**Kick-off: UV-C disinfection robot**

Hospital groups and clinics want a self-driving robot that disinfects empty rooms with UV-C light between patients. Today their staff wheel lamp stands about at night, and wait outside. The hospitals' own technicians will look after it, so a tube or the battery has to come out on the ward with no tool but a key.

What it must do:

- Carry eight 30 W T8 lamps (254 nm, G13 caps, 894.6 mm between cap faces), which the customers already stock, and light the room all round.
- Run from a 25.9 V battery and draw about 380 W with the lamps lit. One charge lasts an 8 hour shift with the lamps lit for half of it.
- Drive at 0.5 m/s, climb 5 degree ramps and cross 5 mm steps, forwards and backwards.
- Pass an 800 mm wide passage, and turn round in it.
- Stay under 1.7 m tall and 65 kg.
- Charge at the docks already on the walls. Their two contacts lie 95 and 119 mm above the floor and stand 60 mm out from the wall.
- Put its lamps out if anyone walks in. One stop control must cut drive and lamps without relying on software.
- If it dies in a corridor, one person must be able to push it aside.

It works indoors on dry, hard floors and is wiped down with disinfectant. Anything that the lamps shine on gets strong UV for years.

We expect to build 12 a year. Materials, bought parts and labour together should stay under 9,000 euros each. We are a sheet-metal fabricator with a small machine shop; there is no money for moulds or press tools, and two fitters will do all the assembly.

**Design reasoning**

**A body that can turn in 800 mm**

The passage settles the plan view. To turn round in it, the robot must pivot about a point near its own middle, so I use two driven wheels on one axle and a free caster near each corner. Driven wheels at the front end would save two casters. But with the axle 236 mm ahead of the tower's centre, the rear corner would sweep a circle of about 1,095 mm. I put the axle 44 mm ahead. The farthest corner then lies 189 mm out and 322 mm behind it, a radius of 373 mm, and the body sweeps 747 mm.

The height limit helps to keep that plan small. The lamp tower, with the collar and cap that carry its end plates, takes 1,064 mm, which leaves up to 636 mm for the base. I use 456 mm and stack three levels in it: power parts on the floor plate, computer and controller on a tray, and the battery on a shelf. The battery would sit better lower down. But it is 320 x 264 mm, and only 220 mm lie between the wheel arches, with about 160 mm ahead of them and behind them. So it goes above, behind a side door 280 mm wide.

**Eight lamps round a mirror**

Lamps in a bare bundle would shade each other, and their ballasts would need room in the base. I stand them on a 296 mm circle round an octagonal reflector, 250 mm across flats, with 10 mm between glass and mirror. It is 1 mm polished 1050 aluminium, which reflects UV-C and doesn't age in it. The four twin ballasts hang on a rack inside, and two fans in the cap draw air past them. They are ordinary 230 V ballasts fed by a 500 W inverter; the cost aim rules out special low-voltage ones.

Eight 25 mm aluminium tubes stand outside the lamps as guards and tie the end plates together. The 107 mm gaps between them let a lamp out sideways after a quarter turn. They also let a hand in. So each gap needs a wire grid, opened by key, to keep hands off the glass. The motion sensors must then move to the outside of the cap, where no wire blocks their view. Keeping hands off is missed so far: the glass stands only 16 mm inside the edge of the end plates, and the doors' locks reach 17 mm in. A mesh that stops a fingertip in that depth, the light it costs and a flatter lock have to be worked out.

**Six wheels on a real floor**

Six rigid wheels never all touch. If the casters were sprung, the tall tower and the scanners would rock, so the casters are rigid and each drive unit slides on two 12 mm rods under a spring. At the foot of a 5 degree ramp the drive wheel has to drop about 9 mm below the line between the casters; I allow 12 mm each way.

The spring gives 5.4 N/mm x 14 mm = 76 N. With some 42 N of the unit's own weight, each tyre bears 118 N. More preload would grip better, but it would take weight off the casters that steady the tower.

At the 65 kg limit, a 5 degree ramp takes 56 N, and speeding up at 0.5 m/s² another 33 N. That is 3.3 N m at each 150 mm wheel. A 60 W brushed motor of 0.19 N m through 40:1 at 80% gives 6 N m, and 12 N m at peak. At 3,000 rpm it would reach 0.59 m/s.

Only 236 mm lie between the wheels, and a gearmotor with brake and encoder is 174 mm long, so two won't fit in line. Each lies beside the axle and drives it by a toothed belt, one ahead and one behind. That makes both units the same set of pieces, turned half round.

The 15 mm axle runs in two 6202 bearings, 33 mm apart. Its worst case in driving, before the belt's pretension, is 183 N on the tyre at full bump, with 160 N of drive and 419 N of belt pull at peak torque. That bends it by 22 N m at the outer bearing, or 66 MPa. Twice the belt pull, to allow for pretension, would make it 97 MPa. C45 bears about 280 MPa in rotating bending, and about 110 at the sharp shoulder by the bearing, so it holds.

Spring-applied brakes hold 4 N m at each wheel, about twice what the ramp asks. A hand lever behind a lower door releases both by cable, so a dead robot can be pushed.

For the casters I allow a 500 N blow at a sill, which would stop 65 kg from 0.5 m/s in 16 mm. Each screws into a turned steel post, and a rib leads the blow to under a frame post. Whether stem, post and rib bear it has to be worked out with the larger casters.

**Skin, frame and shop**

Twelve a year can't pay for a moulded shell. I fold the body from 1 mm DC01 in flat facets, weld the seams and powder-coat it. The tower must not stand on that skin. Four square tubes carry a 3 mm deck above a 4 mm floor plate, and the tower's collar screws to the deck through the hood.

The hood and lower shell part at a 22 mm slot for the scanners. A single scanner would be blind behind the body, and one on the cap would miss a bed frame, so there is one at each end, 340 mm up. The hood bears on the deck alone, with an open shut line.

Milling is kept to the bearing blocks, axles and contact block, where bores and seats need it. Awkward small holders are printed in PA12, which needs no tool.

For the dock, a boss on the rear carries two copper strips at 95 and 119 mm. The stop button reaches about 34 mm further back than they do, inside the dock's 60 mm.

**Going dark**

The stop button has two contacts. One drops the drive contactor, the brakes and the inverter's enable; the other drops the driver's torque input and the lamp relay. Either alone stops drive and lamps. Four motion sensors in the cap each hold a line live while all is clear, so a person, a dead sensor or a broken lead latches the lamps off. The robot drives dark and lights up when parked, or its own motion would trip them.

**Wiring, building and service**

Leads to the sprung units end in free loops. The tower's tail drops through the deck to one plug behind the left upper door.

The frame is welded and coated first. Then come the drive units from below, the power parts, the loaded tray, the lower shell, the casters, the hood and the tower. The battery slides in last but for the tubes. In service a key opens the door; the strap unbuckles, the plug unclips and the battery slides out.

**Against the brief**

- Passage: met on size. It is 474 mm wide over the door locks and sweeps 747 mm. That leaves 26 mm a side in the turn, so steering it that closely is to be tested.
- Height: met, 1,524 mm with the antenna. Mass: open. With an allowance for leads and paint the pieces add up to about 60 kg, and the grids, feet, larger casters and wider body must fit into the 5 kg left; to be confirmed on the scales.
- Speed and ramps: met on torque and travel. Speeding up on a ramp at the mass limit needs a friction of 0.38, and up to 0.64 at its foot, where each tyre bears only 69 N. That is too much to count on, so the computer must hold a steady speed there, which needs at most 0.41; to be tested.
- 5 mm steps: a 50 mm caster needs a push of 0.75 of its load. Forwards, with an estimated 160 N on the front pair, that is a friction of 0.51, to be tested. Backwards it is about 0.65, which I don't trust on vinyl. It needs a run-up, so starting backwards over a step is missed. It takes 75 mm casters, which need a push of 0.58, and drive springs that take up any added weight: 0.65 x 0.58 / 0.75 = 0.50, to be tested. They swivel at least 12 mm wider than the 50 mm ones, which already fill the rim, so their places and posts have to be worked out with the wider body.
- Shift: not shown yet. Rated capacity is enough by estimate, but the draw is to be measured. 4 h at 380 W and 4 h at 90 W take 1,880 of 2,072 Wh. The 9% left over must also feed the added sensors and feet, and will go as the pack ages; once it has gone, the pack must be replaced. If the additions use it up, a larger pack is needed from the start.
- Lamps: eight fitted, all round; the dose is to be measured through the grids.
- Dock heights and reach: met; lining up with the dock is to be tested.
- Stop: met by the circuit. Sensing people: coverage to be tested.
- Pushing a dead robot: provided for by the release lever, but its door is locked. The lever needs a flap that opens without a key, whose place has to be worked out; the effort is to be tested.
- Key-only service: met for the battery, and for the tubes as drawn; the grids' locks must keep it so.
- Cost: not costed, so the 9,000 euros stay open until parts, the fitters' hours and the changes below are priced. The folded shell, brushed motors, trade ballasts and identical drive units serve it.

The weak spots are mine. The stance is narrow: at 60 kg, 589 N x 126 mm / 1,520 mm means that 49 N sideways at the cap is enough to tip it over, and the drive springs help to lift the far casters sooner, so nobody may lean on it. People will, so the body must be widened and the casters moved as far out sideways as the 747 mm sweep allows. Even at 373 mm they would hold only 589 N x 373 mm / 1,520 mm = 145 N, so it also needs feet that fold out when parked and that the release lever lifts, to be push-tested for a leaning person. Standing up to one is missed so far: the new outline, the reach of the feet and what moves them have to be worked out. The scanners leave a blind triangle on each side, out to about 1.2 m from the centreline. It could turn into someone there, so each side needs sensors that cover it and stop the drives before a touch, yet let it turn 26 mm from a wall. That is missed too: their kind, their places and how they tell a person from the wall have to be worked out. The front drop sensors look 150 mm ahead of the casters. Leaving out the rotors' inertia and the delay of sensor and brake, the brakes stop 65 kg in 76 mm on the level but need 159 mm down a ramp, so ramps are marked in the map it drives by, and the computer slows it to 0.3 m/s before it goes down one: from that speed it takes 57 mm, which leaves room for both; both stops are to be measured. And the paint, display and lenses see UV and disinfectant; their ageing is to be tested. The end plates, hood top, display and stop button even lie in the lamps' direct light, which chalks paint and embrittles plastic. So the plates must stay bare towards the lamps, the hood top needs a UV-proof coating, the display a glass cover and the button a UV-proof cap.

The model that follows doesn't have the grids, the motion sensors outside the cap, the larger casters with their drive springs, the wider body, the feet, the side sensors, the lever's flap or the UV-proofing yet, and they hold up its release.

design.py (build123d, millimetres) builds the pieces and their assembly, and ends with product, the parts list, where each made piece names the folder of its shop programs. Its other words: bodies: what moves as one, the first standing still; joins: how the copies of a body hold; joints: a tree, each at 0 in the pose drawn; stops: copies that meet at the end of a range; couples: gears, screws, belts and cables; rolls: how it runs on the floor; springs: their two ends; cables: drawn only; order: each copy with the way it comes from, and how far; show: about six seconds of the product at work; along: threaded on before the wire is fixed; yearly: how many are made in a year; spec: the ratings, loads, sizes and flows of such a product; drives: what moves each axis. Part 1 of 4:

FILE: design.py
"""Disinfection robot: a faceted sheet-steel base on two driven wheels, under a tower of eight tubes. Forward is +y."""

import math
from functools import cache

from build123d import *


# ---- Body: levels, widths and the corners that fix its facets (right side)
HEIGHT = 1520
RIM_Z, PLINTH_Z, HIP_Z, WAIST_Z, SHOULDER_Z, DECK_Z = 45, 77, 225, 256, 432, 456
RIM_X, HIP_X, SIDE_X, DECK_X = 184, 208, 234, 208
FRONT_Y, BROW_Z, DECK_FRONT_Y = 323, 373, 240
DECK_REAR_Y, REAR_Y, BACK_Y, HEEL_Y = -261, -278, -252, -206
BAND_TOP_Z, RIDGE_Z, BACK_Z = 435, 398, 228
LIDAR_Z, SLOT_H = 340, 22
SILL_Z, ROOF_Z = LIDAR_Z - SLOT_H / 2, LIDAR_Z + SLOT_H / 2
SLOT_FRONT_Y, SLOT_REAR_Y = 192, -171
NOSE_X, EYE_Y, CHIN_Z = 151, 198, 300
RIDGE = (189, REAR_Y, RIDGE_Z)
NOTCH = (SIDE_X, -162, 302)
BACK_CORNER = (139, BACK_Y, BACK_Z)
KNEE = (194, -225, 120)
HAUNCH_TOP = ((171, DECK_REAR_Y, DECK_Z), (DECK_X, -223, DECK_Z))
TEMPLE_TOP = ((DECK_X, 183, DECK_Z), (152, DECK_FRONT_Y, DECK_Z))
CHEEK = (196, 292, 255)
CHEEK_FOOT, JAW_FOOT = (RIM_X, 223, RIM_Z), (115, FRONT_Y, RIM_Z)
DOCK_Y, DOCK_TOP_Z, DOCK_ROOT_Z = -242, 138, 147
DOCK_TOP_X, DOCK_FOOT_X, DOCK_ROOT_X = 63, 110, 146
VENT_TOP_Z, VENT_FOOT_Z, VENT_TOP_X, VENT_FOOT_X = 266, 148, 108, 91
VENT_DEPTH, VENT_SILL_Z = 27, 161
VENT_SLOT, VENT_PITCH, VENT_ROWS, VENT_MARGIN = 4.5, 6.5, 13, 14
VENT_RIB, VENT_RIB_X, VENT_TAPER = 6, 45, 16
SKIN, SEAM = 1, 0.2  # sheet thickness and root gap of the welded seams
LEDGE_W = 16
SHUT_GAP = 2  # the hood stands this far clear of the lower shell, so that it bears on the tower deck alone

# ---- Doors, lights and what else sits in the shell
DOOR_Y, DOOR_GAP, FRAME_LIP, FRAME_LAP = 12, 1, 6, 10
UPPER_DOOR, UPPER_DOOR_Z = (280, 113), 343.5
LOWER_DOOR, LOWER_DOOR_Z = (365, 84), 151.5
TONGUE, TONGUE_HOOK = (150, 22), 7
LOCK_DROP, LOCK_D, LOCK_FLATS, LOCK_L = 20, 19, 16, 12  # cam lock, 19 hole with 16 flats
CAM_BACK, CAM_WASHER = -LOCK_L - 2.1, (12, 1, 4.3)  # the washer laps the cam's square hole all round
SPEAKER_X, SPEAKER_GRILLE, SPEAKER_HOLES = 80, 80, 66
WINDOW_INSET, LENS_INSET, LENS_T = 8, 3.5, 3
LIGHTS = {"Front lens": ("eye", "temple side roof front slope"), "Rear lens": ("tail", "haunch side roof tuck"), "Tail lens": ("tail", "sill side heel back")}
LED_BOARD, LED_SCREW_X, LED_STAND, PCB_T = (46, 22), 18.5, 9, 1.6
DISPLAY_Y, BEZEL, SCREEN, DISPLAY_CUT, DISPLAY_HOLES = 281, (126, 86), (96, 55), (106, 68), (114, 74)
CAMERA_Z, CAMERA, CAMERA_WINDOW, CAMERA_SCREW_X, CAMERA_BACK_X = 285, (90, 25, 25), (84, 21), 51, 22.5
PANEL_Z, PANEL, PANEL_CUT, PANEL_HOLES = 276, (138, 70), (112, 54), (124, 56)
PANEL_R, PANEL_FIELD = 6, (114, 52)  # a raised frame runs round the sockets
PLATE_T = 2  # bezel, connector panel, lid, rings and shelves
INLET_AT, KEY_AT, SOCKET_PITCH, SOCKET_Y, SOCKET_HOLE = (0, 9), (39, 9), 36, -16, (16, 8)
BUTTON_D, BUTTON_HOLE, BARREL_L = 22, 22.3, 28  # IEC 60947 panel hole
STOP_Z, STOP_DEPTH, STOP_WALL, STOP_TRAVEL = 445.5, 16, 3, 4
STOP_POCKET = [(-27, -21), (27, -21), (36, 20), (-36, 20)]
POWER_Z, POWER_DEPTH, POWER_WALL, POD_W = 389, 18, 4, 92
POWER_POCKET = [(-16, -21), (16, -21), (26, -4), (26, 11), (14, 23), (-14, 23), (-26, 11), (-26, -4)]
DROP_X, DROP_NOTCH, DROP_DEPTH, DROP_SEAT, DROP_HOLES = 75.5, (57, 31), 28, (0, 19, -17), 37
CONTACT_Z, CONTACT_BLOCK, CONTACT_SCREW_X, CONTACT_CUT = 107, (116, 53, 4), 47, (64, 44)
CONTACT, CONTACT_PITCH, CONTACT_SINK, CONTACT_STUD_X = (60, 12, 3), 24, 1.5, 20
LIDAR_Y, LIDAR_D, LIDAR_FOOT_Z, LIDAR_HOLES = (265, -208), 70, 309, 40
LIDAR_HEAD_H, LIDAR_STUD_X = 16, 51
BRACKET_X, BRACKET_Y, BRACKET_W, BRACKET_T = 162, (216, -192), 22, 3

# ---- Frame
FLOOR_Z, FLOOR_T, FLOOR_X, FLOOR_Y, FLOOR_FLANGE = 122, 4, 181, (-202, 290), 25
FLOOR_CORNER = (154, 220)  # the front corners are cut from these x and y
POST, POST_WALL, POST_X, POST_Y = 20, 1.5, 152, 144
TOWER_DECK_X, TOWER_DECK_Y, DECK_T, CORE_HOLE = 170, (-166, 176), 3, 130
POST_TOP = DECK_Z - SKIN - DECK_T
TRAY_Z, SHELF_Z, SHELF_X, SHELF_FLANGE = 212, 292, 172, 24
SHELF_GAP, TRAY_GAP = 0.1, 1.5  # to the posts: the shelf is welded to them, the tray stands free
SHELF_WINDOW = (280, 224)  # with the battery out, the boards on the tray are plugged and changed through it
SHELF_STOP, SHELF_STOP_Y, STRAP_LUG_W = (68, 30), 68, 50  # two tabs at the far end stop the battery
ACCESS_HOLE = 12  # for a straight driver, in deck and shelf
PILLAR_D, PILLAR_L, PILLAR_THREAD, PILLARS = 12, TRAY_Z - PLATE_T - FLOOR_Z, 12, [(x, y) for y in (-100, 131) for x in (160, -160)]
TRAY_SLOT, TRAY_SLOT_AT = (130, 32), (6, -10)
BATTERY, STRAP_W, STRAP_T, BATTERY_SOCKET = (320, 264, 95), 25, 1.5, (-72, 30)
GROMMET_AT, GROMMET_HOLE = ((116, 196), (-104, -128)), 32
COUPLER, COUPLER_Z, COUPLER_HOLES, COUPLER_TONGUE = (40, 24, 20), 17, 52, (34, 10, 14)  # the tower's plug and socket, behind the left upper door

# ---- Drive unit: stations along the axle, from the robot's middle outward
AXLE_Y, WHEEL_D, WHEEL_W, TRACK, RIM_D, DISH_D, DISH_DEPTH = 44, 150, 32, 268, 120, 100, 20
WHEEL_IN, WHEEL_OUT = (TRACK - WHEEL_W) / 2, (TRACK + WHEEL_W) / 2
WHEEL_WELL = (WHEEL_IN - 6, WHEEL_OUT + 15)  # wide enough to slide the wheel off its axle
AXLE_D, AXLE_SHOULDER, KEY, KEY_L = 15, 20, 5, 28  # DIN 6885 key
BEARING_D, BEARING_W, BEARING_FLOAT = 35, 11, 0.1  # 6202
BLOCK_IN, BLOCK_OUT, BLOCK_W, BLOCK_BELOW, BLOCK_LIP, LIP_D = 38, 86, 106, 28, 4, 28
PLATE_SCREW_X, PLATE_SCREW_Y, PLATE_TAIL, PLATE_THREAD, END_THREAD = 26, (5, -19), 35, 12, 15
INNER_BEARING_Z, OUTER_BEARING_Z = BLOCK_IN + BLOCK_LIP, BLOCK_OUT - BEARING_FLOAT - BEARING_W
PULLEY_Z, PULLEY_W, BELT_W, BELT_T, BELT_PITCH, TEETH, MOTOR_X = 97, 19, 15, 1.7, 5, (18, 36), 91.4  # HTD 320-5M
HUB_Z, HUB_D, DISH_Z = PULLEY_Z + PULLEY_W, 34, WHEEL_OUT - DISH_DEPTH
AXLE_FROM, AXLE_TO, KEY_Z = INNER_BEARING_Z + 0.5, DISH_Z - 0.5, PULLEY_Z + 3 + KEY_L / 2
MOTOR_PLATE_T, MOTOR_D, MOTOR_PCD, MOTOR_PILOT, MOTOR_SHAFT, BELT_TAKE_UP = 4, 56, 45, 25, 12, 3
GEARBOX_L, MOTOR_L, BRAKE_L, ENCODER_L, GEAR_RATIO = 56, 74, 28, 16, 20
MOTOR_FACE = BLOCK_OUT - GEARBOX_L
SPACER_L, KEYWAY_TO, DISH_DRAW = OUTER_BEARING_Z - INNER_BEARING_Z - BEARING_W, AXLE_D / 2 + 2.3, 4
WASHER_D, WASHER_T = 21, 3

# ---- Suspension: each drive unit rides on two rods in ball bushes, under a spring
TRAVEL = 12  # up and down; the foot or the crest of a 5 degree ramp takes 9
BLOCK_ABOVE = FLOOR_Z - FLOOR_T - TRAVEL - WHEEL_D / 2
ROD_D, ROD_X, ROD_Z, ROD_L = 12, 38, 59, BLOCK_ABOVE + BLOCK_BELOW + 2 * TRAVEL
BUSH_D, BUSH_L, BUSH_SEAT, BUSH_LIP_D = 21, 57, 21.04, 16  # LM12LUU, bonded in
ROD_PLATE_T, ROD_PLATE_RIM, ROD_PLATE_WINDOW = 3, 13, (70, 60)
SPRING_D, SPRING_WIRE, SPRING_COILS, SPRING_FREE, SPRING_FITTED = 23, 2.5, 8.5, 64, 50
SPRING_Z, SPRING_SEAT, SPRING_SINK = 70, 24, 6
CUP_D, CUP_SPIGOT, CUP_ROOF, CUP_DEPTH = 32, (29, 3.5), 3, SPRING_FITTED - SPRING_SINK - TRAVEL - FLOOR_T
ARCH_R, ARCH_WALL, ARCH_BOSS, WELL_L = 80, 2, (10, 12), 144

# ---- Casters: all four rigid, as far out as they can swivel inside the rim
CASTER_D, CASTER_W, CASTER_H, CASTER_TRAIL, CASTER_STEM, CASTER_THREAD, CASTER_AXLE = 50, 20, 68, 16, 15, 12, 8
FRONT_CASTER, REAR_CASTER = (142, 236), (148, -170)
CASTER_POST_D, CASTER_POST_L, CASTER_POST_THREAD, CASTER_SPIGOT = 25, FLOOR_Z - FLOOR_T - CASTER_H, 18, (18, 3.5)
RIB_L, RIB_H, RIB_TOE, RIB_TAB, RIB_TAB_X = 70, 26, 8, (10, 3.5), 46  # from each caster post to under the nearest post of the frame

# ---- Brake release: one latching lever behind the right lower door pulls a cable to each brake
RELEASE_AT, RELEASE_BASE, RELEASE_FORK, RELEASE_HOLES = (134, -68), (40, 26, 26), (19, 12), 28
RELEASE_LEVER, RELEASE_ARM, RELEASE_PIVOT_Z, RELEASE_SWING = (56, 18.6, 6), 10, 19, 45
PULL_D, PULL_PITCH, FERRULE = 5, 12, (9, 10)
BRAKE_LEVER_DIP, BRAKE_PIVOT, BRAKE_ARM = 25, (32, 0, -22), 30
# Under the floor plate the sheaths hang in P-clips on spacers: the right one runs outside its wheel, the left one loops behind its motor
PULL_BEND, PULL_X, PULL_TURN_Y, PULL_LOOP = 8, 176, -27, (50, -25, -186)  # bend radius in diameters; the loop runs from x to x, at this y
CLIP_BAND, CLIP_T, CLIP_REACH, CLIP_ALONG = 9, 0.8, 9, (42, 168, 114)  # each clip stands this far along its leg
HEX_FLATS, HEX_L, HEX_STUD, HEX_THREAD = 7, 50, 8, 10  # M4 spacer, male and female
CLIP_Z = FLOOR_Z - FLOOR_T - HEX_L
PULL_Z = CLIP_Z - CLIP_T - PULL_D / 2

# ---- Tower
LAMPS, TOWER_A, RING_H, LAMP_PLATE_T = 8, 177, 60, 3
LAMP_FLOOR = DECK_Z + RING_H + LAMP_PLATE_T
LAMP_CEILING = HEIGHT - PLATE_T - RING_H - LAMP_PLATE_T
LAMP_ZONE = LAMP_CEILING - LAMP_FLOOR
RING_SCREW_R, DECK_SCREW, NARROW_TAB, WIDE_TAB = 165, (157, 32), (36, 20), (88, 29)
LAMP_R, LAMP_D, LAMP_L, LAMP_CAP_L, PIN_D, PIN_L, PIN_PITCH = 148, 26, 894.6, 10, 2.35, 7.1, 12.7  # T8 30 W, G13 caps
HOLDER_H, HOLDER_HOLES = 20, 22
GUARD_R, GUARD_D, GUARD_WALL, PLUG_RIM, PLUG_L = 173, 25, 1.5, 2, 14
CORE_A, CORE_T, CORE_TAB, CORE_SCREW_R = 125, 1, (30, 22), 113
CORE_LAP, RIVET_D, RIVET_HOLE, RIVET_PITCH, SEAM_RIVETS = 20, 3.2, 3.3, 126, 8  # both seams of the reflector lie behind a guard
AIR_WAY, AIR_WAY_Y = (110, 58), 60
RACK_W, RACK_T, RACK_FLANGE, RACK_FOOT, RACK_SCREW = 124, 1.5, 15, 24, (40, 14)
BALLAST, BALLAST_X, BALLAST_Z, BALLAST_HOLES = (30, 280, 28), 24, 290, 268
BALLAST_CASE, CONNECTOR, STRIP_Z, STRIP_HOLES = 250, (72, 20, 22), 65, 84
RACK_EARTH, PLATE_EARTH = (0, 115), (85, -35)
TIE_W, TIE_T, TIE_SLOT, RACK_TIE_X, RACK_TIE_Z, POST_TIE_Z, LEAD_D, MAINS_D = 4.8, 1.2, 3, 35, (510, 670, 820), 232, 3, 6
FAN, FAN_T, FAN_Y, FAN_HOLES, FAN_GRILLE = 120, 25, 77, 105, 117
ANTENNA_X, ANTENNA = 130, (14, 50, 4)
# Four motion sensors in the cap look out and down from under its edge; neighbouring fields overlap by 45 degrees at the body's sides
MOTION_AT, MOTION_BODY, MOTION_NOSE, MOTION_EAR, MOTION_DIP = (160, 36), (20, 20, 18), (14, 13), 16, 35

# ---- Bought electrics: middle, body and screw holes
ON_FLOOR = {"Inverter": ((0, 188), (190, 105, 56), [(-102, -35), (102, -35), (-102, 35), (102, 35)]),
            "Motor driver": ((0, 44), (64, 84, 24), [(0, -49), (0, 49)]),
            "Converter": ((0, -170), (110, 64, 30), [(-62, 0), (62, 0)]),
            "Fuse block": ((-76, -50), (60, 72, 30), [(0, -43), (0, 43)]),
            "Contactor": ((80, -60), (40, 44, 42), [(0, -29), (0, 29)]),
            "Lamp relay": ((-104, 272), (44, 30, 34), [(-29, 0), (29, 0)]),
            "Charge diode": ((8, -80), (60, 44, 26), [(-37, 0), (37, 0)])}
ON_TRAY = {"Computer": ((-85, -10), (112, 120, 42), [(-63, -40), (63, -40), (-63, 40), (63, 40)]),
           "Amplifier": ((-105, 118), (50, 34, 18), [(-32, 0), (32, 0)]),
           "Main fuse": ((156, -20), (24, 56, 24), [(0, -35), (0, 35)])}
TERMINAL = (6.5, 10, 6)
TERMINALS = {"Inverter": [("rear", 0, 48, "plus minus remote"), ("front", 0, 96, "mains earth")],  # rows of keyed plugs: side, offset, pitch, names
             "Motor driver": [("top", 28, 16, "encoder1 motor1"), ("top", 0, 16, "signal minus plus"), ("top", -28, 16, "motor2 encoder2")],
             "Converter": [("front", 0, 16, "out minus plus enable")],
             "Fuse block": [("top", 18, 8, "lamps controller feed drives converter charge"), ("top", -18, 8, "bond lamps- return drives- inlet- dock-"),
                            ("top", 0, 48, "controller- converter-")],
             "Contactor": [("top", 0, 12, "in out coil"), ("top", -14, 0, "precharge")], "Lamp relay": [("top", 0, 12, "out in coil")],
             "Charge diode": [("top", 8, 32, "out sense"), ("top", -8, 32, "inlet dock")],
             "Computer": [("rear", 0, 16, "power data3 data2 data1 lidar2 controller"), ("front", 0, 16, "lidar1 camera display amplifier antenna")],
             "Amplifier": [("top", 0, 12, "usb speaker1 speaker2")], "Main fuse": [("top", -16, 0, "in"), ("top", 16, 0, "out")]}
VOLTS, EAR_T, BOND_AT, INVERTER_EARTH = 25.9, 2, (-132, -72), (0, 272)
BOARD_AT, BOARD, BOARD_HOLES, STANDOFF = (82, 33), (210, 100), ((-99, -25, 49, 99), 44), 10
SOCKET_ROWS = {42: {"power": -89, "lamp relay": -73, "stop": -55, "contactor": -39, "brake 1": -12, "brake 2": 2, "inverter": 16, "fans": 30, "supply": 70},
               -42: {"converter": -84, "motion": -66, "release": -50, "charge": -38, "drop 1": -12, "drop 2": 2, "drop 3": 16, "driver": 32},
               -29: {"light 1": -80, "light 2": -66, "light 3": -52, "light 4": -38, "light 5": -12, "light 6": 2}}
SOCKETS = {name: (x, y) for y, row in SOCKET_ROWS.items() for name, x in row.items()} | {"usb": (2 - BOARD[0] / 2, 0)}
SUPPLY_POLES, SUPPLY_PITCH = ("plus", "minus", "precharge"), 5.08

# ---- Holes for screws and pressed fasteners
CLEAR = {3: 3.4, 4: 4.5, 5: 5.5, 6: 6.6}
CLINCH_HOLE = {3: 4.2, 4: 5.4, 5: 6.4}
TAP_DRILL = {4: 3.3, 5: 4.2, 6: 5.0, 12: 10.2}
PITCH = {3: 0.5, 4: 0.7, 5: 0.8, 6: 1.0, 12: 1.75}
BREAK = 0.5  # lead-in on turned and milled edges


# ======== Sheet metal: facets and folds
LOW = (Align.CENTER, Align.CENTER, Align.MIN)
HIGH = (Align.CENTER, Align.CENTER, Align.MAX)


def facing(point, normal):
    """A plane whose own x is level and whose own y rises."""
    level = Vector(0, 0, 1).cross(Vector(normal))
    return Plane(point, x_dir=level if level.length > 1e-9 else (1, 0, 0), z_dir=normal)


def through(a, b, c, out=1):
    """The plane through three corners, facing away from the middle of the body (out = -1: toward it)."""
    a, b, c = Vector(a), Vector(b), Vector(c)
    normal = (b - a).cross(c - a).normalized()
    return facing(a, normal * math.copysign(1, out * normal.dot(a - Vector(0, 0, WAIST_Z))))


def lengthwise(a, b):
    return through((a[0], 0, a[1]), (b[0], 0, b[1]), (a[0], 1, a[1]))


def crosswise(a, b):
    return through((0, *a), (0, *b), (1, *a))


FACETS = {
    "deck": facing((0, 0, DECK_Z), (0, 0, 1)),
    "rim": facing((0, 0, RIM_Z), (0, 0, -1)),
    "plinth": facing((0, 0, PLINTH_Z), (0, 0, -1)),
    "plinth_top": facing((0, 0, PLINTH_Z - SEAM / 2), (0, 0, 1)),
    "roof": facing((0, 0, ROOF_Z), (0, 0, -1)),
    "sill": facing((0, 0, SILL_Z), (0, 0, 1)),
    "shoulder": lengthwise((DECK_X, DECK_Z), (SIDE_X, SHOULDER_Z)),
    "side": lengthwise((SIDE_X, SHOULDER_Z), (SIDE_X, WAIST_Z)),
    "hip": lengthwise((SIDE_X, WAIST_Z), (HIP_X, HIP_Z)),
    "skirt": lengthwise((HIP_X, HIP_Z), (RIM_X, RIM_Z)),
    "ledge": facing((0, 0, SHOULDER_Z - 0.6), (0, 0, 1)),
    "ledge_edge": facing((SIDE_X - LEDGE_W, 0, 0), (-1, 0, 0)),
    "ledge_front": facing((0, SLOT_FRONT_Y - 3, 0), (0, 1, 0)),
    "ledge_rear": facing((0, SLOT_REAR_Y + 3, 0), (0, -1, 0)),
    "shut_line": facing((SIDE_X - SKIN, 0, 0), (1, 0, 0)),  # the hood lifts off inside the side panels
    "slope": crosswise((DECK_FRONT_Y, DECK_Z), (FRONT_Y, BROW_Z)),
    "front": crosswise((FRONT_Y, BROW_Z), (FRONT_Y, RIM_Z)),
    "chamfer": crosswise((DECK_REAR_Y, DECK_Z), (REAR_Y, BAND_TOP_Z)),
    "band": crosswise((REAR_Y, BAND_TOP_Z), (REAR_Y, RIDGE_Z)),
    "tuck": crosswise((REAR_Y, RIDGE_Z), (BACK_Y, ROOF_Z)),
    "back": crosswise((BACK_Y, SILL_Z), (BACK_Y, BACK_Z)),
    "lean": crosswise((BACK_Y, BACK_Z), (HEEL_Y, RIM_Z)),
    "haunch": through(RIDGE, *HAUNCH_TOP),
    "tail": through(RIDGE, BACK_CORNER, NOTCH),
    "heel": through(NOTCH, BACK_CORNER, KNEE),
    "temple": through((SIDE_X, EYE_Y, SHOULDER_Z), *TEMPLE_TOP),
    "eye": through((SIDE_X, EYE_Y, SHOULDER_Z), (SIDE_X, EYE_Y, CHIN_Z), (NOSE_X, FRONT_Y, CHIN_Z)),
    "chin": through((SIDE_X, EYE_Y, CHIN_Z), (NOSE_X, FRONT_Y, CHIN_Z), CHEEK),
    "cheek": through((SIDE_X, EYE_Y, CHIN_Z), CHEEK, CHEEK_FOOT),
    "jaw": through((NOSE_X, FRONT_Y, CHIN_Z), CHEEK, JAW_FOOT),
    "front_wall": facing((0, SLOT_FRONT_Y, 0), (0, 1, 0)),
    "front_end": facing((0, SLOT_FRONT_Y - 3, 0), (0, -1, 0)),
    "rear_wall": facing((0, SLOT_REAR_Y, 0), (0, -1, 0)),
    "rear_end": facing((0, SLOT_REAR_Y + 3, 0), (0, 1, 0)),
    "dock": crosswise((DOCK_Y, DOCK_TOP_Z), (DOCK_Y, RIM_Z)),
    "dock_top": crosswise((DOCK_Y, DOCK_TOP_Z), (HEEL_Y + (BACK_Y - HEEL_Y) * (DOCK_ROOT_Z - RIM_Z) / (BACK_Z - RIM_Z), DOCK_ROOT_Z)),
    "dock_side": through((DOCK_TOP_X, DOCK_Y, DOCK_TOP_Z), (DOCK_FOOT_X, DOCK_Y, RIM_Z), (DOCK_ROOT_X, HEEL_Y, RIM_Z)),
    "grille": crosswise((FRONT_Y, VENT_TOP_Z), (FRONT_Y - VENT_DEPTH, VENT_SILL_Z)),
    "vent_sill": crosswise((FRONT_Y, VENT_FOOT_Z), (FRONT_Y - VENT_DEPTH, VENT_SILL_Z)),
    "vent_side": through((VENT_TOP_X, FRONT_Y, VENT_TOP_Z), (VENT_FOOT_X, FRONT_Y, VENT_FOOT_Z), (VENT_FOOT_X, 0, VENT_FOOT_Z), out=-1),
}


def mirrored(v):
    return Vector(-v.X, v.Y, v.Z)


def wall(name):
    """The plane of a facet; a minus before the name gives its twin on the left."""
    plane = FACETS[name.lstrip("-")]
    return facing(mirrored(plane.origin), mirrored(plane.z_dir)) if name[0] == "-" else plane


def meet(*planes):
    """The point in which three planes meet."""
    (a, b, c), (p, q, r) = [w.z_dir for w in planes], [w.z_dir.dot(w.origin) for w in planes]
    return (b.cross(c) * p + c.cross(a) * q + a.cross(b) * r) / a.dot(b.cross(c))


def spot(name, x=None, y=None, z=None):
    """A sketch plane on a facet, at the place that two coordinates give."""
    cuts = [base.offset(v) for base, v in ((Plane.YZ, x), (Plane.ZX, y), (Plane.XY, z)) if v is not None]
    return facing(meet(wall(name), *cuts), wall(name).z_dir)


def flat(corners, normal):
    face = Face(Wire.make_polygon([Vector(c) for c in corners]))
    return face if face.normal_at().dot(Vector(normal)) > 0 else -face


def facet(name, neighbours, folds="", gap=SEAM / 2, loose=""):
    """The outer face of a facet, bounded by its neighbours in turn. It reaches the crease at a fold; at a seam it stops where the inner edges meet."""
    plane, ring = wall(name), neighbours.split()
    normal = plane.z_dir
    sharp = [meet(plane, wall(ring[k - 1]), wall(ring[k])) for k in range(len(ring))]
    sides = list(zip(sharp, sharp[1:] + sharp[:1]))
    sense = math.copysign(1, sum(a.cross(b).dot(normal) for a, b in sides))
    edges = []
    for (a, b), other in zip(sides, ring):
        inward, beside = normal.cross(b - a).normalized() * sense, wall(other).z_dir
        mitre = SKIN * math.tan(math.radians(normal.get_angle(beside) / 2)) * (inward.dot(beside) < 0)
        clear = SHUT_GAP if other.lstrip("-") in loose.split() else gap
        edges.append(Plane(a + inward * (0 if other in folds.split() else clear + mitre), z_dir=inward))
    return flat([meet(plane, edges[k - 1], edges[k]) for k in range(len(ring))], normal)


def hood_facet(name, neighbours, folds):
    """A facet of the hood, which keeps the shut gap wherever it comes to the lower shell."""
    return facet(name, neighbours, folds, loose="side shut_line sill")


def stretches(face, line):
    """Where the edges of a face lie on the x axis of the plane 'line'."""
    ends = [[line.to_local_coords(edge @ u) for u in (0, 1)] for edge in face.edges()]
    return [sorted((a.X, b.X)) for a, b in ends if max(abs(a.Y), abs(b.Y)) < 1e-4]


def shared(first, second):
    return [(max(a, c), min(b, d)) for a, b in first for c, d in second if min(b, d) - max(a, c) > 1]


def fold(faces, bends, t, relief=0):
    """One sheet of thickness t behind the faces. Each pair in bends is joined at an inner radius of t; a narrow tab gets relief slots."""
    sharp, faces, creases = list(faces), list(faces), []
    planes = [Plane(f.faces()[0].center(), z_dir=f.faces()[0].normal_at()) for f in faces]
    for pair in bends:
        n, m = (planes[k].z_dir for k in pair)
        along, angle = n.cross(m).normalized(), n.get_angle(m)
        corner = meet(*(planes[k] for k in pair), Plane((0, 0, 0), z_dir=along))
        convex = (planes[pair[1]].origin - corner).dot(n) < 0
        back = (2 * t if convex else t) * math.tan(math.radians(angle / 2))
        lines = [Plane(corner, x_dir=along, z_dir=v * (1 if convex else -1)) for v in (n, -m)]
        spans = shared(*(stretches(sharp[k], line) for k, line in zip(pair, lines))) if relief else [(-2000, 2000)]
        for k, line in zip(pair, lines):
            strips = [(a, b, back) for a, b in spans]
            for lo, hi in stretches(sharp[k], line) if relief else ():
                strips += [(u, u + relief, back + t / 2) for a, b in spans for u in (a - relief, b) if lo < u < hi - relief]
            for a, b, deep in strips:
                cutter = flat([line.from_local_coords(p) for p in ((a, -1), (b, -1), (b, deep), (a, deep))], line.z_dir)
                faces[k] = Compound([f for whole in faces[k].faces() for f in whole.cut(cutter).faces() if f.area > 20])
        creases.append((pair, [Plane(p.origin + p.y_dir * back, x_dir=along, z_dir=p.z_dir) for p in lines], n, angle, convex))
    solids = [Solid.extrude(f, plane.z_dir * -t) for some, plane in zip(faces, planes) for f in some.faces()]
    for pair, lines, n, angle, convex in creases:
        for span in shared(*(stretches(faces[k], line) for k, line in zip(pair, lines))):
            a, b = (lines[0].from_local_coords((u, 0)) for u in span)
            axis = Axis(a + n * (-2 * t if convex else t), lines[0].x_dir)
            solids.append(Solid.revolve(Face(Wire.make_polygon([a, b, b - n * t, a - n * t])), angle, axis))
    return solids[0].fuse(*solids[1:], tol=1e-4)


def strip(profile, width, t):
    """A strip folded along a profile of (x, z) corners, width along y, with its metal on the right of the profile."""
    faces = [flat([(a[0], -width / 2, a[1]), (b[0], -width / 2, b[1]), (b[0], width / 2, b[1]), (a[0], width / 2, a[1])], (a[1] - b[1], 0, b[0] - a[0])) for a, b in zip(profile, profile[1:])]
    return fold(faces, [(k, k + 1) for k in range(len(faces) - 1)], t)


def leaf(a, b, reach, normal):
    """A rectangle on the edge from a to b."""
    return flat([a, b, Vector(b) + Vector(reach), Vector(a) + Vector(reach)], normal)


def half_octagon(apothem, height, t, foot, head, tabbed, lap=0):
    """Four sides of an octagon, with tabs (width, depth) folded inward at the foot and head of the sides listed. A lap runs on round the corner, inside the other half."""
    half, mitre = apothem * math.tan(math.pi / 8), t * math.tan(math.pi / 8) + SEAM / 2
    first, last = (0, t * math.sqrt(2)) if lap else (mitre, mitre)
    sides = [leaf((apothem, -half + first * (k == 0), 0), (apothem, half - last * (k == 3), 0), (0, 0, height), (1, 0, 0)).rotate(Axis.Z, 45 * k) for k in range(4)]
    if lap:
        sides.append(leaf((apothem - t, -half - t, 0), (apothem - t, lap - half, 0), (0, 0, height), (1, 0, 0)).rotate(Axis.Z, 180))
    tabs = [(k, leaf((apothem, -w / 2, z), (apothem, w / 2, z), (-deep, 0, 0), (0, 0, way)).rotate(Axis.Z, 45 * k)) for k in tabbed for (w, deep), z, way in ((foot, 0, -1), (head, height, 1))]
    return fold(sides + [tab for _, tab in tabs], [(k - 1, k) for k in range(1, len(sides))] + [(k, len(sides) + i) for i, (k, _) in enumerate(tabs)], t, relief=t)


# ======== Patterns and places
SIDES = ("", "-")  # right, left
OVER = Rot(180, 0, 0)
TURNS = [Rot(0, 0, 360 / LAMPS * k) for k in range(LAMPS)]


def corners(width, height):
    return [(x * width / 2, y * height / 2) for y in (-1, 1) for x in (-1, 1)]


def pair(x, y=0):
    return [(x, y), (-x, y)]


def on(places, points, z=0, turn=Rot()):
    """Each point of a pattern, on each of the places."""
    return [place * Pos(x, y, z) * turn for place in places for x, y in points]


def twin(plane):
    """The same sketch plane on the left side."""
    return facing(mirrored(plane.origin), mirrored(plane.z_dir))


def light_plane(name):
    """On the outside of the shell, in the middle of a light."""
    return facing(facet(*LIGHTS[name], gap=WINDOW_INSET).center(), wall(LIGHTS[name][0]).z_dir)


def lens_places(name):
    """The left lens is the right one turned over."""
    plane = light_plane(name).offset(-SKIN)
    return [plane.offset(-LENS_T).location, twin(plane).location * Rot(0, 180, 0)]


def terminals(unit):
    """The top of each plug on a bought unit, with z along its lead."""
    _, (_, width, height), _ = (ON_FLOOR | ON_TRAY)[unit]
    sides = {"top": Pos(0, 0, height), "front": Pos(0, width / 2, height / 2) * Rot(-90, 0, 0), "rear": Pos(0, -width / 2, height / 2) * Rot(90, 0, 0)}
    rows = [(sides[side], offset, pitch, names.split()) for side, offset, pitch, names in TERMINALS[unit]]
    return {name: side * Pos((k - (len(names) - 1) / 2) * pitch, offset, TERMINAL[2]) for side, offset, pitch, names in rows for k, name in enumerate(names)}


def clip_place(a, b, along, side):
    """The screw of a P-clip whose eye lies on the leg from a to b; the screw is on the right of it (side = -1: on the left)."""
    heading = (Vector(b) - Vector(a)).normalized()
    to_eye = Vector(0, 0, side).cross(heading)
    return Plane(Vector(*a, CLIP_Z) + heading * along - to_eye * CLIP_REACH, x_dir=to_eye, z_dir=(0, 0, 1)).location


def grille(diameter, first, pitch, slot):
    """Rings of curved slots between four spokes."""
    with BuildSketch() as rings:
        for k in range(int((diameter / 2 - slot / 2 - first) / pitch) + 1):
            radius = first + k * pitch
            spoke = math.degrees((slot + 2.4) / radius)
            for quarter in range(4):
                SlotArc(Edge.make_circle(radius, start_angle=90 * quarter + spoke / 2, end_angle=90 * quarter + 90 - spoke / 2), slot)
    return rings.sketch


def tapped_hole(size, depth):
    """A blind thread at each current location, drilled three pitches deeper."""
    Cylinder(size / 2, depth, align=HIGH, mode=Mode.SUBTRACT)
    Cylinder(TAP_DRILL[size] / 2, depth + 3 * PITCH[size], align=HIGH, mode=Mode.SUBTRACT)


def turned(profile):
    """The half section of a round piece, from (radius, z) corners."""
    return flat([(r, 0, z) for r, z in profile], (0, -1, 0))


UPPER_DOORS = [spot(s + "side", y=DOOR_Y, z=UPPER_DOOR_Z).location for s in SIDES]
LOWER_DOORS = [spot(s + "skirt", y=DOOR_Y, z=LOWER_DOOR_Z).location for s in SIDES]
DOORS = [(place, size) for places, size in ((UPPER_DOORS, UPPER_DOOR), (LOWER_DOORS, LOWER_DOOR)) for place in places]
LOCKS = [place * Pos(0, size[1] / 2 - LOCK_DROP) for place, size in DOORS]
SPEAKERS = on(UPPER_DOORS, [(SPEAKER_X, 0)], -SKIN)
LIGHT_UNITS = [p.offset(-SKIN - LENS_T - LED_STAND).location for name in LIGHTS for p in (light_plane(name), twin(light_plane(name)))]
DISPLAY_AT = spot("slope", x=0, y=DISPLAY_Y).location
CAMERA_AT = spot("front", x=0, z=CAMERA_Z).location
PANEL_AT = spot("back", x=0, z=PANEL_Z).location
STOP_FLOOR = spot("chamfer", x=0, z=STOP_Z).offset(-STOP_DEPTH)
POWER_FLOOR = spot("band", x=0, z=POWER_Z).offset(-POWER_DEPTH)
DATA_AT = [(k * SOCKET_PITCH, SOCKET_Y) for k in (-1, 0, 1)]
CONTACT_AT = spot("dock", x=0, z=CONTACT_Z).location
CONTACTS = on([CONTACT_AT], [(0, CONTACT_PITCH / 2), (0, -CONTACT_PITCH / 2)], CONTACT_BLOCK[2] - CONTACT_SINK)
DROPS = [spot(name, x=x, z=RIM_Z).location for name, x in (("front", DROP_X), ("front", -DROP_X), ("dock", 0))]
DROP_TILT = Pos(DROP_SEAT) * Rot(45, 0, 0)
LIDARS = [Pos(0, LIDAR_Y[0], LIDAR_FOOT_Z), Pos(0, LIDAR_Y[1], LIDAR_FOOT_Z) * Rot(0, 0, 180)]
BRACKETS = [Pos(s * BRACKET_X, y, FLOOR_Z) * Rot(0, 0, 90 - 90 * s) for s in (1, -1) for y in BRACKET_Y]
POSTS = [(x, DOOR_Y + y) for x, y in corners(2 * POST_X, 2 * POST_Y)]
BUTTONS = [STOP_FLOOR.location, POWER_FLOOR.location, *on([PANEL_AT], [INLET_AT, KEY_AT], PLATE_T)]
DRIVES = [facing((0, AXLE_Y, WHEEL_D / 2), (s, 0, 0)).location for s in (1, -1)]
KEY_SEAT = facing((AXLE_D / 2 - 3, 0, KEY_Z), (1, 0, 0))
SET_SCREW = facing((-MOTOR_SHAFT / 2 - 5, 0, PULLEY_W + 4), (-1, 0, 0)).location
AXLE_ENDS = [d * end for d in DRIVES for end in (Pos(0, 0, INNER_BEARING_Z) * OVER, Pos(0, 0, DISH_Z))]
MOTORS = on(DRIVES, [(MOTOR_X, 0)])
BUSH_SEATS = [Pos(x, BLOCK_ABOVE, ROD_Z) * Rot(-90, 0, 0) for x, _ in pair(ROD_X)]
SPRING_POCKET = Pos(0, BLOCK_ABOVE, SPRING_Z) * Rot(-90, 0, 0)
RODS, CUPS = ([tuple((drive * seat).position)[:2] for drive in DRIVES for seat in seats] for seats in (BUSH_SEATS, [SPRING_POCKET]))
ROD_FOOT, SPRING_FOOT = FLOOR_Z - FLOOR_T - ROD_L, WHEEL_D / 2 + BLOCK_ABOVE - SPRING_SINK
WELLS, ARCH_SCREWS = pair(sum(WHEEL_WELL) / 2, AXLE_Y), [(0, ARCH_R), (0, -ARCH_R)]
BRAKES = on(MOTORS, [(0, 0)], MOTOR_FACE - MOTOR_L)
BRAKE_HINGE = Rot(0, 0, -BRAKE_LEVER_DIP) * Pos(BRAKE_PIVOT)
RELEASE = Pos(*RELEASE_AT, FLOOR_Z)
RELEASE_HINGE, PULLS = Pos(-RELEASE_ARM, 0, RELEASE_PIVOT_Z), [(0, -PULL_PITCH / 2), (0, PULL_PITCH / 2)]
RIGHT_PULL = [(RELEASE_AT[0], RELEASE_AT[1] + PULLS[0][1]), (PULL_X, PULL_TURN_Y), (PULL_X, (BRAKES[0] * BRAKE_HINGE * Pos(BRAKE_ARM, 0)).position.Y)]
LEFT_PULL = [(RELEASE_AT[0], RELEASE_AT[1] + PULLS[1][1]), *((x, PULL_LOOP[2]) for x in PULL_LOOP[:2])]
CLIPS = [clip_place(*leg, along, side) for leg, along, side in zip((RIGHT_PULL[:2], RIGHT_PULL[1:], LEFT_PULL[:2]), CLIP_ALONG, (1, -1, -1))]
CLIP_THREADS = [tuple(clip.position)[:2] for clip in CLIPS]
PLATE_SCREWS = [p for y in PLATE_SCREW_Y for p in pair(PLATE_SCREW_X, y)]
MOTOR_SCREWS = [*pair(MOTOR_PCD / 2), (0, MOTOR_PCD / 2), (0, -MOTOR_PCD / 2)]  # clear of both runs of the belt
CASTERS = on([Pos(0, 0, CASTER_H)], pair(*FRONT_CASTER) + pair(*REAR_CASTER))
RIBS = [caster * Rot(0, 0, -math.copysign(90, caster.position.Y)) * Pos(CASTER_POST_D / 2, 0, CASTER_POST_L) for caster in CASTERS]
UNIT_AT = {name: Pos(*at, z) for units, z in ((ON_FLOOR, FLOOR_Z), (ON_TRAY, TRAY_Z)) for name, (at, _, _) in units.items()}
FLOOR_SCREWS, TRAY_SCREWS = ([(at[0] + x, at[1] + y) for at, _, holes in units.values() for x, y in holes] for units in (ON_FLOOR, ON_TRAY))
FLOOR_THREADS = [*FLOOR_SCREWS, BOND_AT, INVERTER_EARTH]
CONTROLLER_AT = Pos(*BOARD_AT, TRAY_Z - PLATE_T + STANDOFF) * Rot(0, 0, 90)
BOARD_SCREWS = [(x, s * BOARD_HOLES[1]) for x in BOARD_HOLES[0] for s in (-1, 1)]
BATTERY_AT = Pos(0, DOOR_Y, SHELF_Z)
PLUG_AT = BATTERY_AT * facing((BATTERY[0] / 2, *BATTERY_SOCKET), (1, 0, 0)).location
STOP_FACE = facing((-BATTERY[0] / 2, SHELF_STOP_Y, COUPLER_Z), (-1, 0, 0))
COUPLER_AT = BATTERY_AT * STOP_FACE.offset(PLATE_T).location
DECK_SCREWS = on(TURNS, [DECK_SCREW])
RING_SCREWS = on(TURNS, [(RING_SCREW_R, 0)])
LAMP_AXES = on(TURNS, [(LAMP_R, 0)])
GUARD_AXES = on([turn * Rot(0, 0, 180 / LAMPS) for turn in TURNS], [(GUARD_R, 0)])
CORE_SCREWS = on([TURNS[k] for k in (0, 3, 4, 7)], [(CORE_SCREW_R, 0)])
SEAMS = [turn * facing((CORE_A, CORE_LAP / 2 - CORE_A * math.tan(math.pi / LAMPS), LAMP_ZONE / 2), (1, 0, 0)).location for turn in TURNS[::4]]
RIVETS = on(SEAMS, [(0, (k - (SEAM_RIVETS - 1) / 2) * RIVET_PITCH) for k in range(SEAM_RIVETS)])
PLATE_FACES = [Pos(0, 0, LAMP_FLOOR), Pos(0, 0, LAMP_CEILING)]
HOLDERS = [PLATE_FACES[0] * axis for axis in LAMP_AXES] + [PLATE_FACES[1] * axis * OVER for axis in LAMP_AXES]
RACK_BACK, RACK_FRONT = (PLATE_FACES[0] * facing((0, y, 0), (0, s, 0)).location for y, s in ((0, -1), (RACK_T, 1)))
BALLASTS = on([RACK_BACK, RACK_FRONT], pair(BALLAST_X, BALLAST_Z))
BALLAST_SCREWS = [(x, BALLAST_Z + y) for x, y in corners(2 * BALLAST_X, BALLAST_HOLES)]
CONNECTOR_AT = RACK_BACK * Pos(0, STRIP_Z)
MOTIONS = on(TURNS[::2], [MOTION_AT], LAMP_CEILING + LAMP_PLATE_T)
FANS = on([Pos(0, 0, HEIGHT - PLATE_T - FAN_T)], [(0, FAN_Y), (0, -FAN_Y)])
EARTHS = [Pos(*BOND_AT, FLOOR_Z) * Rot(0, 0, -90), Pos(*INVERTER_EARTH, FLOOR_Z), RACK_BACK * Pos(*RACK_EARTH), PLATE_FACES[0] * Pos(*PLATE_EARTH) * Rot(0, 0, 90)]
CONTACT_NUT_Z = CONTACT_SINK - CONTACT_BLOCK[2]
DOCK_TERMINALS = on(CONTACTS, [(CONTACT_STUD_X, 0)], CONTACT_NUT_Z - 3.2, OVER)
LIDAR_STUDS = on(LIDARS, pair(LIDAR_STUD_X), SILL_Z - LIDAR_FOOT_Z, OVER)


# ======== Hood: eight folded pieces, TIG welded and ground flush
def pockets():
    """The hollows of the stop button and of the power button."""
    return [Solid.extrude(flat([floor.from_local_coords(p) for p in shape], floor.z_dir), floor.z_dir * 30) for floor, shape in ((STOP_FLOOR, STOP_POCKET), (POWER_FLOOR, POWER_POCKET))]


def light_window(name):
    window = facet(*LIGHTS[name], gap=WINDOW_INSET)
    return window.fillet_2d(1.5, window.vertices())


def mirror_of(right):
    with BuildPart() as left:
        mirror(right, Plane.YZ)
    return left.part


def make_hood():
    faces = [facet("deck", "chamfer haunch shoulder temple slope -temple -shoulder -haunch", "chamfer shoulder slope -shoulder"),
             hood_facet("shoulder", "deck haunch side temple", "deck"),
             hood_facet("-shoulder", "deck -haunch -side -temple", "deck"),
             facet("slope", "deck temple eye front -eye -temple", "deck front"),
             facet("front", "slope eye roof -eye", "slope"),
             facet("chamfer", "deck haunch band -haunch", "deck")]
    with BuildPart() as hood:
        add(fold([Compound(face.cut(*pockets()).faces()) for face in faces], [(0, 1), (0, 2), (0, 3), (3, 4), (0, 5)], SKIN))
        with BuildSketch(wall("deck")):
            Circle(CORE_HOLE / 2 + 3)
            with Locations(*DECK_SCREWS):
                Circle(CLEAR[6] / 2)
        with BuildSketch(Plane(DISPLAY_AT)):
            RectangleRounded(*DISPLAY_CUT, 1)
            with Locations(*corners(*DISPLAY_HOLES)):
                Circle(CLEAR[3] / 2)
        extrude(amount=2 * SKIN, both=True, mode=Mode.SUBTRACT)
    return hood.part


def make_nape():
    faces = [facet("band", "chamfer haunch tuck -haunch", "tuck"), facet("tuck", "band tail roof -tail", "band")]
    with BuildPart() as nape:
        add(fold([Compound(face.cut(*pockets()).faces()) for face in faces], [(0, 1)], SKIN))
    return nape.part


@cache
def make_right_temple():
    with BuildPart() as temple:
        add(fold([hood_facet("eye", "temple shut_line roof front slope", "temple"), facet("temple", "deck shoulder eye slope", "eye")], [(0, 1)], SKIN))
        extrude(light_window("Front lens"), 2 * SKIN, both=True, mode=Mode.SUBTRACT)
    return temple.part


def make_left_temple():
    return mirror_of(make_right_temple())


@cache
def make_right_haunch():
    with BuildPart() as haunch:
        add(fold([hood_facet("haunch", "deck shoulder side tail band chamfer", "tail"), hood_facet("tail", "haunch shut_line roof tuck", "haunch")], [(0, 1)], SKIN))
        extrude(light_window("Rear lens"), 2 * SKIN, both=True, mode=Mode.SUBTRACT)
    return haunch.part


def make_left_haunch():
    return mirror_of(make_right_haunch())


def slot_roof(nose, corner, back):
    """The roof and back wall of a lidar slot. Nothing hangs from it into the scan plane."""
    with BuildPart() as roof:
        add(fold([hood_facet("roof", f"{nose} {corner} shut_line {back} -shut_line -{corner}", back), hood_facet(back, "roof shut_line sill -shut_line", "roof")], [(0, 1)], SKIN))
    return roof.part


def make_front_roof():
    return slot_roof("front", "eye", "front_wall")


def make_rear_roof():
    return slot_roof("tuck", "tail", "rear_wall")


# ======== Lower shell: eleven folded pieces, welded likewise
def side_panel(foot):
    with BuildPart() as side:
        add(fold([facet("side", "ledge eye cheek hip heel tail haunch", "ledge hip"),
                  facet("ledge", "side ledge_front ledge_edge ledge_rear", "side"),
                  facet("hip", "side cheek skirt heel", "side skirt"),
                  facet("skirt", f"hip cheek {foot} lean heel", f"hip {foot}")], [(0, 1), (0, 2), (2, 3)], SKIN))
        for place, size in DOORS[::2]:
            with BuildSketch(Plane(place)):
                RectangleRounded(*size, 2)
        extrude(amount=2 * SKIN, both=True, mode=Mode.SUBTRACT)
    return side.part


def make_right_side():
    return side_panel("rim")


def make_left_side():
    return mirror_of(side_panel("plinth"))


def make_left_plinth():
    """The strip under the seam of the left skirt and cheek."""
    with BuildPart() as plinth:
        add(fold([facet("-skirt", "plinth_top -cheek rim lean", "plinth_top -cheek rim"), facet("-cheek", "plinth_top -jaw rim -skirt", "plinth_top rim -skirt")], [(0, 1)], SKIN))
    return plinth.part


def make_front_panel():
    with BuildPart() as panel:
        add(fold([facet("front", "sill eye jaw rim -jaw -eye", "sill jaw -jaw rim"),
                  facet("sill", "front eye side front_end -side -eye", "front front_end"),
                  facet("jaw", "front chin cheek rim", "front cheek rim"),
                  facet("-jaw", "front -chin -cheek rim", "front -cheek rim"),
                  facet("cheek", "side chin jaw rim skirt hip", "jaw rim"),
                  facet("-cheek", "-side -chin -jaw plinth -skirt -hip", "-jaw plinth")], [(0, 1), (0, 2), (0, 3), (2, 4), (3, 5)], SKIN))
        with BuildSketch(spot("front", x=0, z=0)):
            Polygon(*pair(VENT_TOP_X + SKIN + SEAM, VENT_TOP_Z + SEAM), *pair(VENT_FOOT_X + SKIN + SEAM, VENT_FOOT_Z - SKIN)[::-1], align=None)
            with Locations((0, CAMERA_Z)):
                SlotOverall(*CAMERA_WINDOW)
                with Locations(*pair(CAMERA_SCREW_X)):
                    Circle(CLEAR[3] / 2)
            with Locations(*pair(DROP_X, RIM_Z)):
                RectangleRounded(DROP_NOTCH[0], 2 * DROP_NOTCH[1], 3)
        with BuildSketch(wall("sill")):
            with Locations((0, LIDAR_Y[0])):
                Circle(LIDAR_D / 2 + 1)
                with Locations(*pair(LIDAR_STUD_X)):
                    Circle(1.5)
        extrude(amount=2 * SKIN, both=True, mode=Mode.SUBTRACT)
    return panel.part


@cache
def make_right_chin():
    with BuildPart() as chin:
        add(fold([facet("eye", "sill side chin front", "chin"), facet("chin", "eye cheek jaw", "eye")], [(0, 1)], SKIN))
    return chin.part


def make_left_chin():
    return mirror_of(make_right_chin())


def make_vent():
    top = spot("grille", x=0, z=VENT_TOP_Z)
    with BuildPart() as vent:
        add(fold([facet("grille", "front vent_side vent_sill -vent_side", "vent_side vent_sill -vent_side"),
                  facet("vent_sill", "grille vent_side front -vent_side", "grille"),
                  facet("vent_side", "grille vent_sill front", "grille"),
                  facet("-vent_side", "grille vent_sill front", "grille")], [(0, 1), (0, 2), (0, 3)], SKIN))
        with BuildSketch(top):
            for row in range(VENT_ROWS):
                y, narrower = -VENT_MARGIN - row * VENT_PITCH, VENT_TAPER * row / (VENT_ROWS - 1)
                rib, end = VENT_RIB_X - narrower, VENT_TOP_X - VENT_MARGIN - narrower
                with Locations((0, y)):
                    SlotOverall(2 * rib - VENT_RIB, VENT_SLOT)
                with Locations(*pair((rib + VENT_RIB / 2 + end) / 2, y)):
                    SlotOverall(end - rib - VENT_RIB / 2, VENT_SLOT)
        extrude(amount=2 * SKIN, both=True, mode=Mode.SUBTRACT)
    return vent.part

def make_rear_panel():
    with BuildPart() as panel:
        add(fold([facet("back", "sill tail lean -tail", "sill lean"),
                  facet("sill", "back tail side rear_end -side -tail", "back rear_end"),
                  facet("lean", "back heel skirt rim dock_side dock_top -dock_side rim -skirt -heel", "back rim")], [(0, 1), (0, 2)], SKIN))
        with BuildSketch(Plane(PANEL_AT)):
            RectangleRounded(*PANEL_CUT, 3)
            with Locations(*corners(*PANEL_HOLES)):
                Circle(CLINCH_HOLE[3] / 2)
        with BuildSketch(wall("sill")):
            with Locations((0, LIDAR_Y[1])):
                Circle(LIDAR_D / 2 + 1)
                with Locations(*pair(LIDAR_STUD_X)):
                    Circle(1.5)
        extrude(amount=2 * SKIN, both=True, mode=Mode.SUBTRACT)
    return panel.part


@cache
def make_right_heel():
    with BuildPart() as heel:
        add(fold([facet("heel", "tail side hip skirt lean", "tail"), facet("tail", "sill side heel back", "heel")], [(0, 1)], SKIN))
        extrude(light_window("Tail lens"), 2 * SKIN, both=True, mode=Mode.SUBTRACT)
    return heel.part


def make_left_heel():
    return mirror_of(make_right_heel())


def make_dock_boss():
    with BuildPart() as boss:
        add(fold([facet("dock", "dock_top dock_side rim -dock_side", "dock_top dock_side -dock_side rim"),
                  facet("dock_top", "dock dock_side lean -dock_side", "dock"),
                  facet("dock_side", "dock dock_top lean rim", "dock rim"),
                  facet("-dock_side", "dock dock_top lean rim", "dock rim")], [(0, 1), (0, 2), (0, 3)], SKIN))
        with BuildSketch(Plane(CONTACT_AT)):
            RectangleRounded(*CONTACT_CUT, 3)
            with Locations(*pair(CONTACT_SCREW_X)):
                Circle(CLINCH_HOLE[4] / 2)
            with Locations((0, RIM_Z - CONTACT_Z)):
                RectangleRounded(DROP_NOTCH[0], 2 * DROP_NOTCH[1], 3)
        extrude(amount=2 * SKIN, both=True, mode=Mode.SUBTRACT)
    return boss.part


def make_shell_bracket():
    """Spot-welded inside the skirt; rests on the floor plate."""
    inside = wall("skirt").offset(-SKIN)
    top, toe = (meet(inside, Plane.XZ, Plane.XY.offset(FLOOR_Z + z)).X - BRACKET_X for z in (BRACKET_T, -22))
    with BuildPart() as bracket:
        add(strip([(-10, BRACKET_T), (top, BRACKET_T), (toe, -22)], BRACKET_W, BRACKET_T))
        Cylinder(CLINCH_HOLE[5] / 2, 4 * BRACKET_T, mode=Mode.SUBTRACT)
    return bracket.part


def make_lidar_shelf():
    """Hangs on two studs under the floor of the slot, so that the lidar comes out downward."""
    rise, half, foot = SILL_Z - SKIN - LIDAR_FOOT_Z, LIDAR_D / 2 + 7, 16
    with BuildPart() as shelf:
        add(strip([(-half - foot, rise), (-half, rise), (-half, 0), (half, 0), (half, rise), (half + foot, rise)], LIDAR_D, SKIN))
        with Locations(*corners(LIDAR_HOLES, LIDAR_HOLES)):
            Cylinder(CLEAR[3] / 2, 4 * SKIN, mode=Mode.SUBTRACT)
        with Locations(*pair(LIDAR_STUD_X)):
            Cylinder(2, rise, align=LOW, mode=Mode.SUBTRACT)
    return shelf.part


# ======== Doors
def door_outline(size):
    """A door with its lock hole, and two nibs that stand on the sill."""
    with BuildSketch() as lock:
        Circle(LOCK_D / 2 + 0.1)
        Rectangle(LOCK_FLATS + 0.2, 2 * LOCK_D, mode=Mode.INTERSECT)
    with BuildSketch() as door:
        RectangleRounded(size[0] - 2 * DOOR_GAP, size[1] - 2 * DOOR_GAP, 1.5)
        with Locations(*pair(TONGUE[0] / 2 - 10, -size[1] / 2 + DOOR_GAP)):
            Rectangle(10, 2 * DOOR_GAP - SEAM)
        add(Pos(0, size[1] / 2 - LOCK_DROP) * lock.sketch, mode=Mode.SUBTRACT)
    return door.sketch


def make_upper_door():
    outline, slots = door_outline(UPPER_DOOR), grille(SPEAKER_GRILLE, 10, 4.7, 3.2)
    with BuildPart() as door:
        with BuildSketch():
            add(outline)
            with Locations((SPEAKER_X, 0)):
                add(slots, mode=Mode.SUBTRACT)
                with Locations(*corners(SPEAKER_HOLES, SPEAKER_HOLES)):
                    Circle(1.5, mode=Mode.SUBTRACT)
        extrude(amount=-SKIN)
    return door.part


def make_lower_door():
    outline = door_outline(LOWER_DOOR)
    with BuildPart() as door:
        extrude(outline, -SKIN)
    return door.part


def door_frame(size):
    """The stop that a door shuts against, spot-welded behind its opening."""
    with BuildPart() as frame:
        with BuildSketch(Plane.XY.offset(-SKIN)):
            RectangleRounded(size[0] + 2 * FRAME_LAP, size[1] + 2 * FRAME_LAP, 3)
            RectangleRounded(size[0] - 2 * FRAME_LIP, size[1] - 2 * FRAME_LIP, 3, mode=Mode.SUBTRACT)
            with Locations((0, -size[1] / 2)):
                Rectangle(2 * size[0], 2 * FRAME_LAP + 2, mode=Mode.SUBTRACT)
        extrude(amount=-SKIN)
    return frame.part


def make_upper_door_frame():
    return door_frame(UPPER_DOOR)


def make_lower_door_frame():
    return door_frame(LOWER_DOOR)


def make_door_tongue():
    """Hooks behind the sill."""
    with BuildPart() as tongue:
        with BuildSketch():
            RectangleRounded(*TONGUE, 4)
        extrude(amount=-SKIN)
    return tongue.part


# ======== Lights, bezels and sensor holders
def lens(name):
    outline = light_plane(name).to_local_coords(facet(*LIGHTS[name], gap=LENS_INSET))
    with BuildPart() as pane:
        extrude(outline, LENS_T, dir=(0, 0, 1))
        fillet(pane.edges().filter_by(Axis.Z), 2)
    return pane.part


def make_front_lens():
    return lens("Front lens")


def make_rear_lens():
    return lens("Rear lens")


def make_tail_lens():
    return lens("Tail lens")


def make_light_holder():
    """Bonded to the back of a lens; holds the LEDs off it."""
    with BuildPart() as holder:
        with BuildSketch():
            RectangleRounded(*LED_BOARD, 2)
            RectangleRounded(LED_BOARD[0] - 15, LED_BOARD[1] - 3, 1, mode=Mode.SUBTRACT)
        extrude(amount=LED_STAND)
        with Locations(*pair(LED_SCREW_X)):
            Cylinder(0.85, LED_STAND, align=LOW, mode=Mode.SUBTRACT)
    return holder.part


def make_led_board():
    with BuildPart() as board:
        with BuildSketch():
            Rectangle(*LED_BOARD)
            with Locations(*pair(LED_SCREW_X)):
                Circle(1.35, mode=Mode.SUBTRACT)
        extrude(amount=PCB_T)
    return board.part


def make_button_pod():
    """Both button pockets in one piece, bonded behind the hood."""
    skin = [wall(name).offset(-SKIN - 0.15) for name in ("deck", "chamfer", "band", "tuck")]
    ring = [*skin, Plane.XY.offset(POWER_Z - 25), POWER_FLOOR.offset(-POWER_WALL), STOP_FLOOR.offset(-STOP_WALL)]
    profile = flat([meet(Plane.YZ, ring[k - 1], ring[k]) for k in range(len(ring))], (1, 0, 0))
    with BuildPart() as pod:
        extrude(profile, POD_W / 2, both=True)
        add(pockets(), mode=Mode.SUBTRACT)
        with Locations(STOP_FLOOR.location, POWER_FLOOR.location):
            Cylinder(BUTTON_HOLE / 2, 5 * POWER_WALL, mode=Mode.SUBTRACT)
        with Locations(STOP_FLOOR.offset(-STOP_WALL).location):
            Cylinder(18, 20, align=HIGH, mode=Mode.SUBTRACT)  # room for a tube spanner
    return pod.part


def make_display_bezel():
    with BuildPart() as bezel:
        with BuildSketch():
            RectangleRounded(*BEZEL, 3)
            RectangleRounded(*SCREEN, 1, mode=Mode.SUBTRACT)
            with Locations(*corners(*DISPLAY_HOLES)):
                Circle(CLEAR[3] / 2, mode=Mode.SUBTRACT)
        extrude(amount=PLATE_T)
    return bezel.part


def make_connector_panel():
    with BuildPart() as panel:
        with BuildSketch():
            RectangleRounded(*PANEL, PANEL_R)
            with Locations(INLET_AT, KEY_AT):
                Circle(BUTTON_HOLE / 2, mode=Mode.SUBTRACT)
            with Locations(*DATA_AT):
                Rectangle(SOCKET_HOLE[0] + 0.2, SOCKET_HOLE[1] + 0.2, mode=Mode.SUBTRACT)
            with Locations(*corners(*PANEL_HOLES)):
                Circle(CLEAR[3] / 2, mode=Mode.SUBTRACT)
        extrude(amount=PLATE_T)
    return panel.part


def make_panel_frame():
    with BuildPart() as frame:
        with BuildSketch():
            RectangleRounded(*PANEL, PANEL_R)
            RectangleRounded(*PANEL_FIELD, 3, mode=Mode.SUBTRACT)
            with Locations(*corners(*PANEL_HOLES)):
                Circle(CLEAR[3] / 2, mode=Mode.SUBTRACT)
        extrude(amount=PLATE_T)
    return frame.part


def make_camera_holder():
    """A cup that holds the camera against its window."""
    with BuildPart() as holder:
        with BuildSketch():
            SlotOverall(2 * CAMERA_SCREW_X + 12, CAMERA[1] + 6)
        extrude(amount=-CAMERA[2] - 3.3)
        with BuildSketch():
            SlotOverall(CAMERA[0] + 0.8, CAMERA[1] + 0.8)
        extrude(amount=-CAMERA[2] - 0.3, mode=Mode.SUBTRACT)
        chamfer(holder.faces().sort_by(Axis.Z)[-1].inner_wires()[0].edges(), BREAK)
        with Locations(*pair(CAMERA_SCREW_X)):
            Cylinder(1.15, 12, align=HIGH, mode=Mode.SUBTRACT)
        with Locations(*pair(CAMERA_BACK_X)):
            Hole(CLEAR[3] / 2)
        Hole(7)
    return holder.part
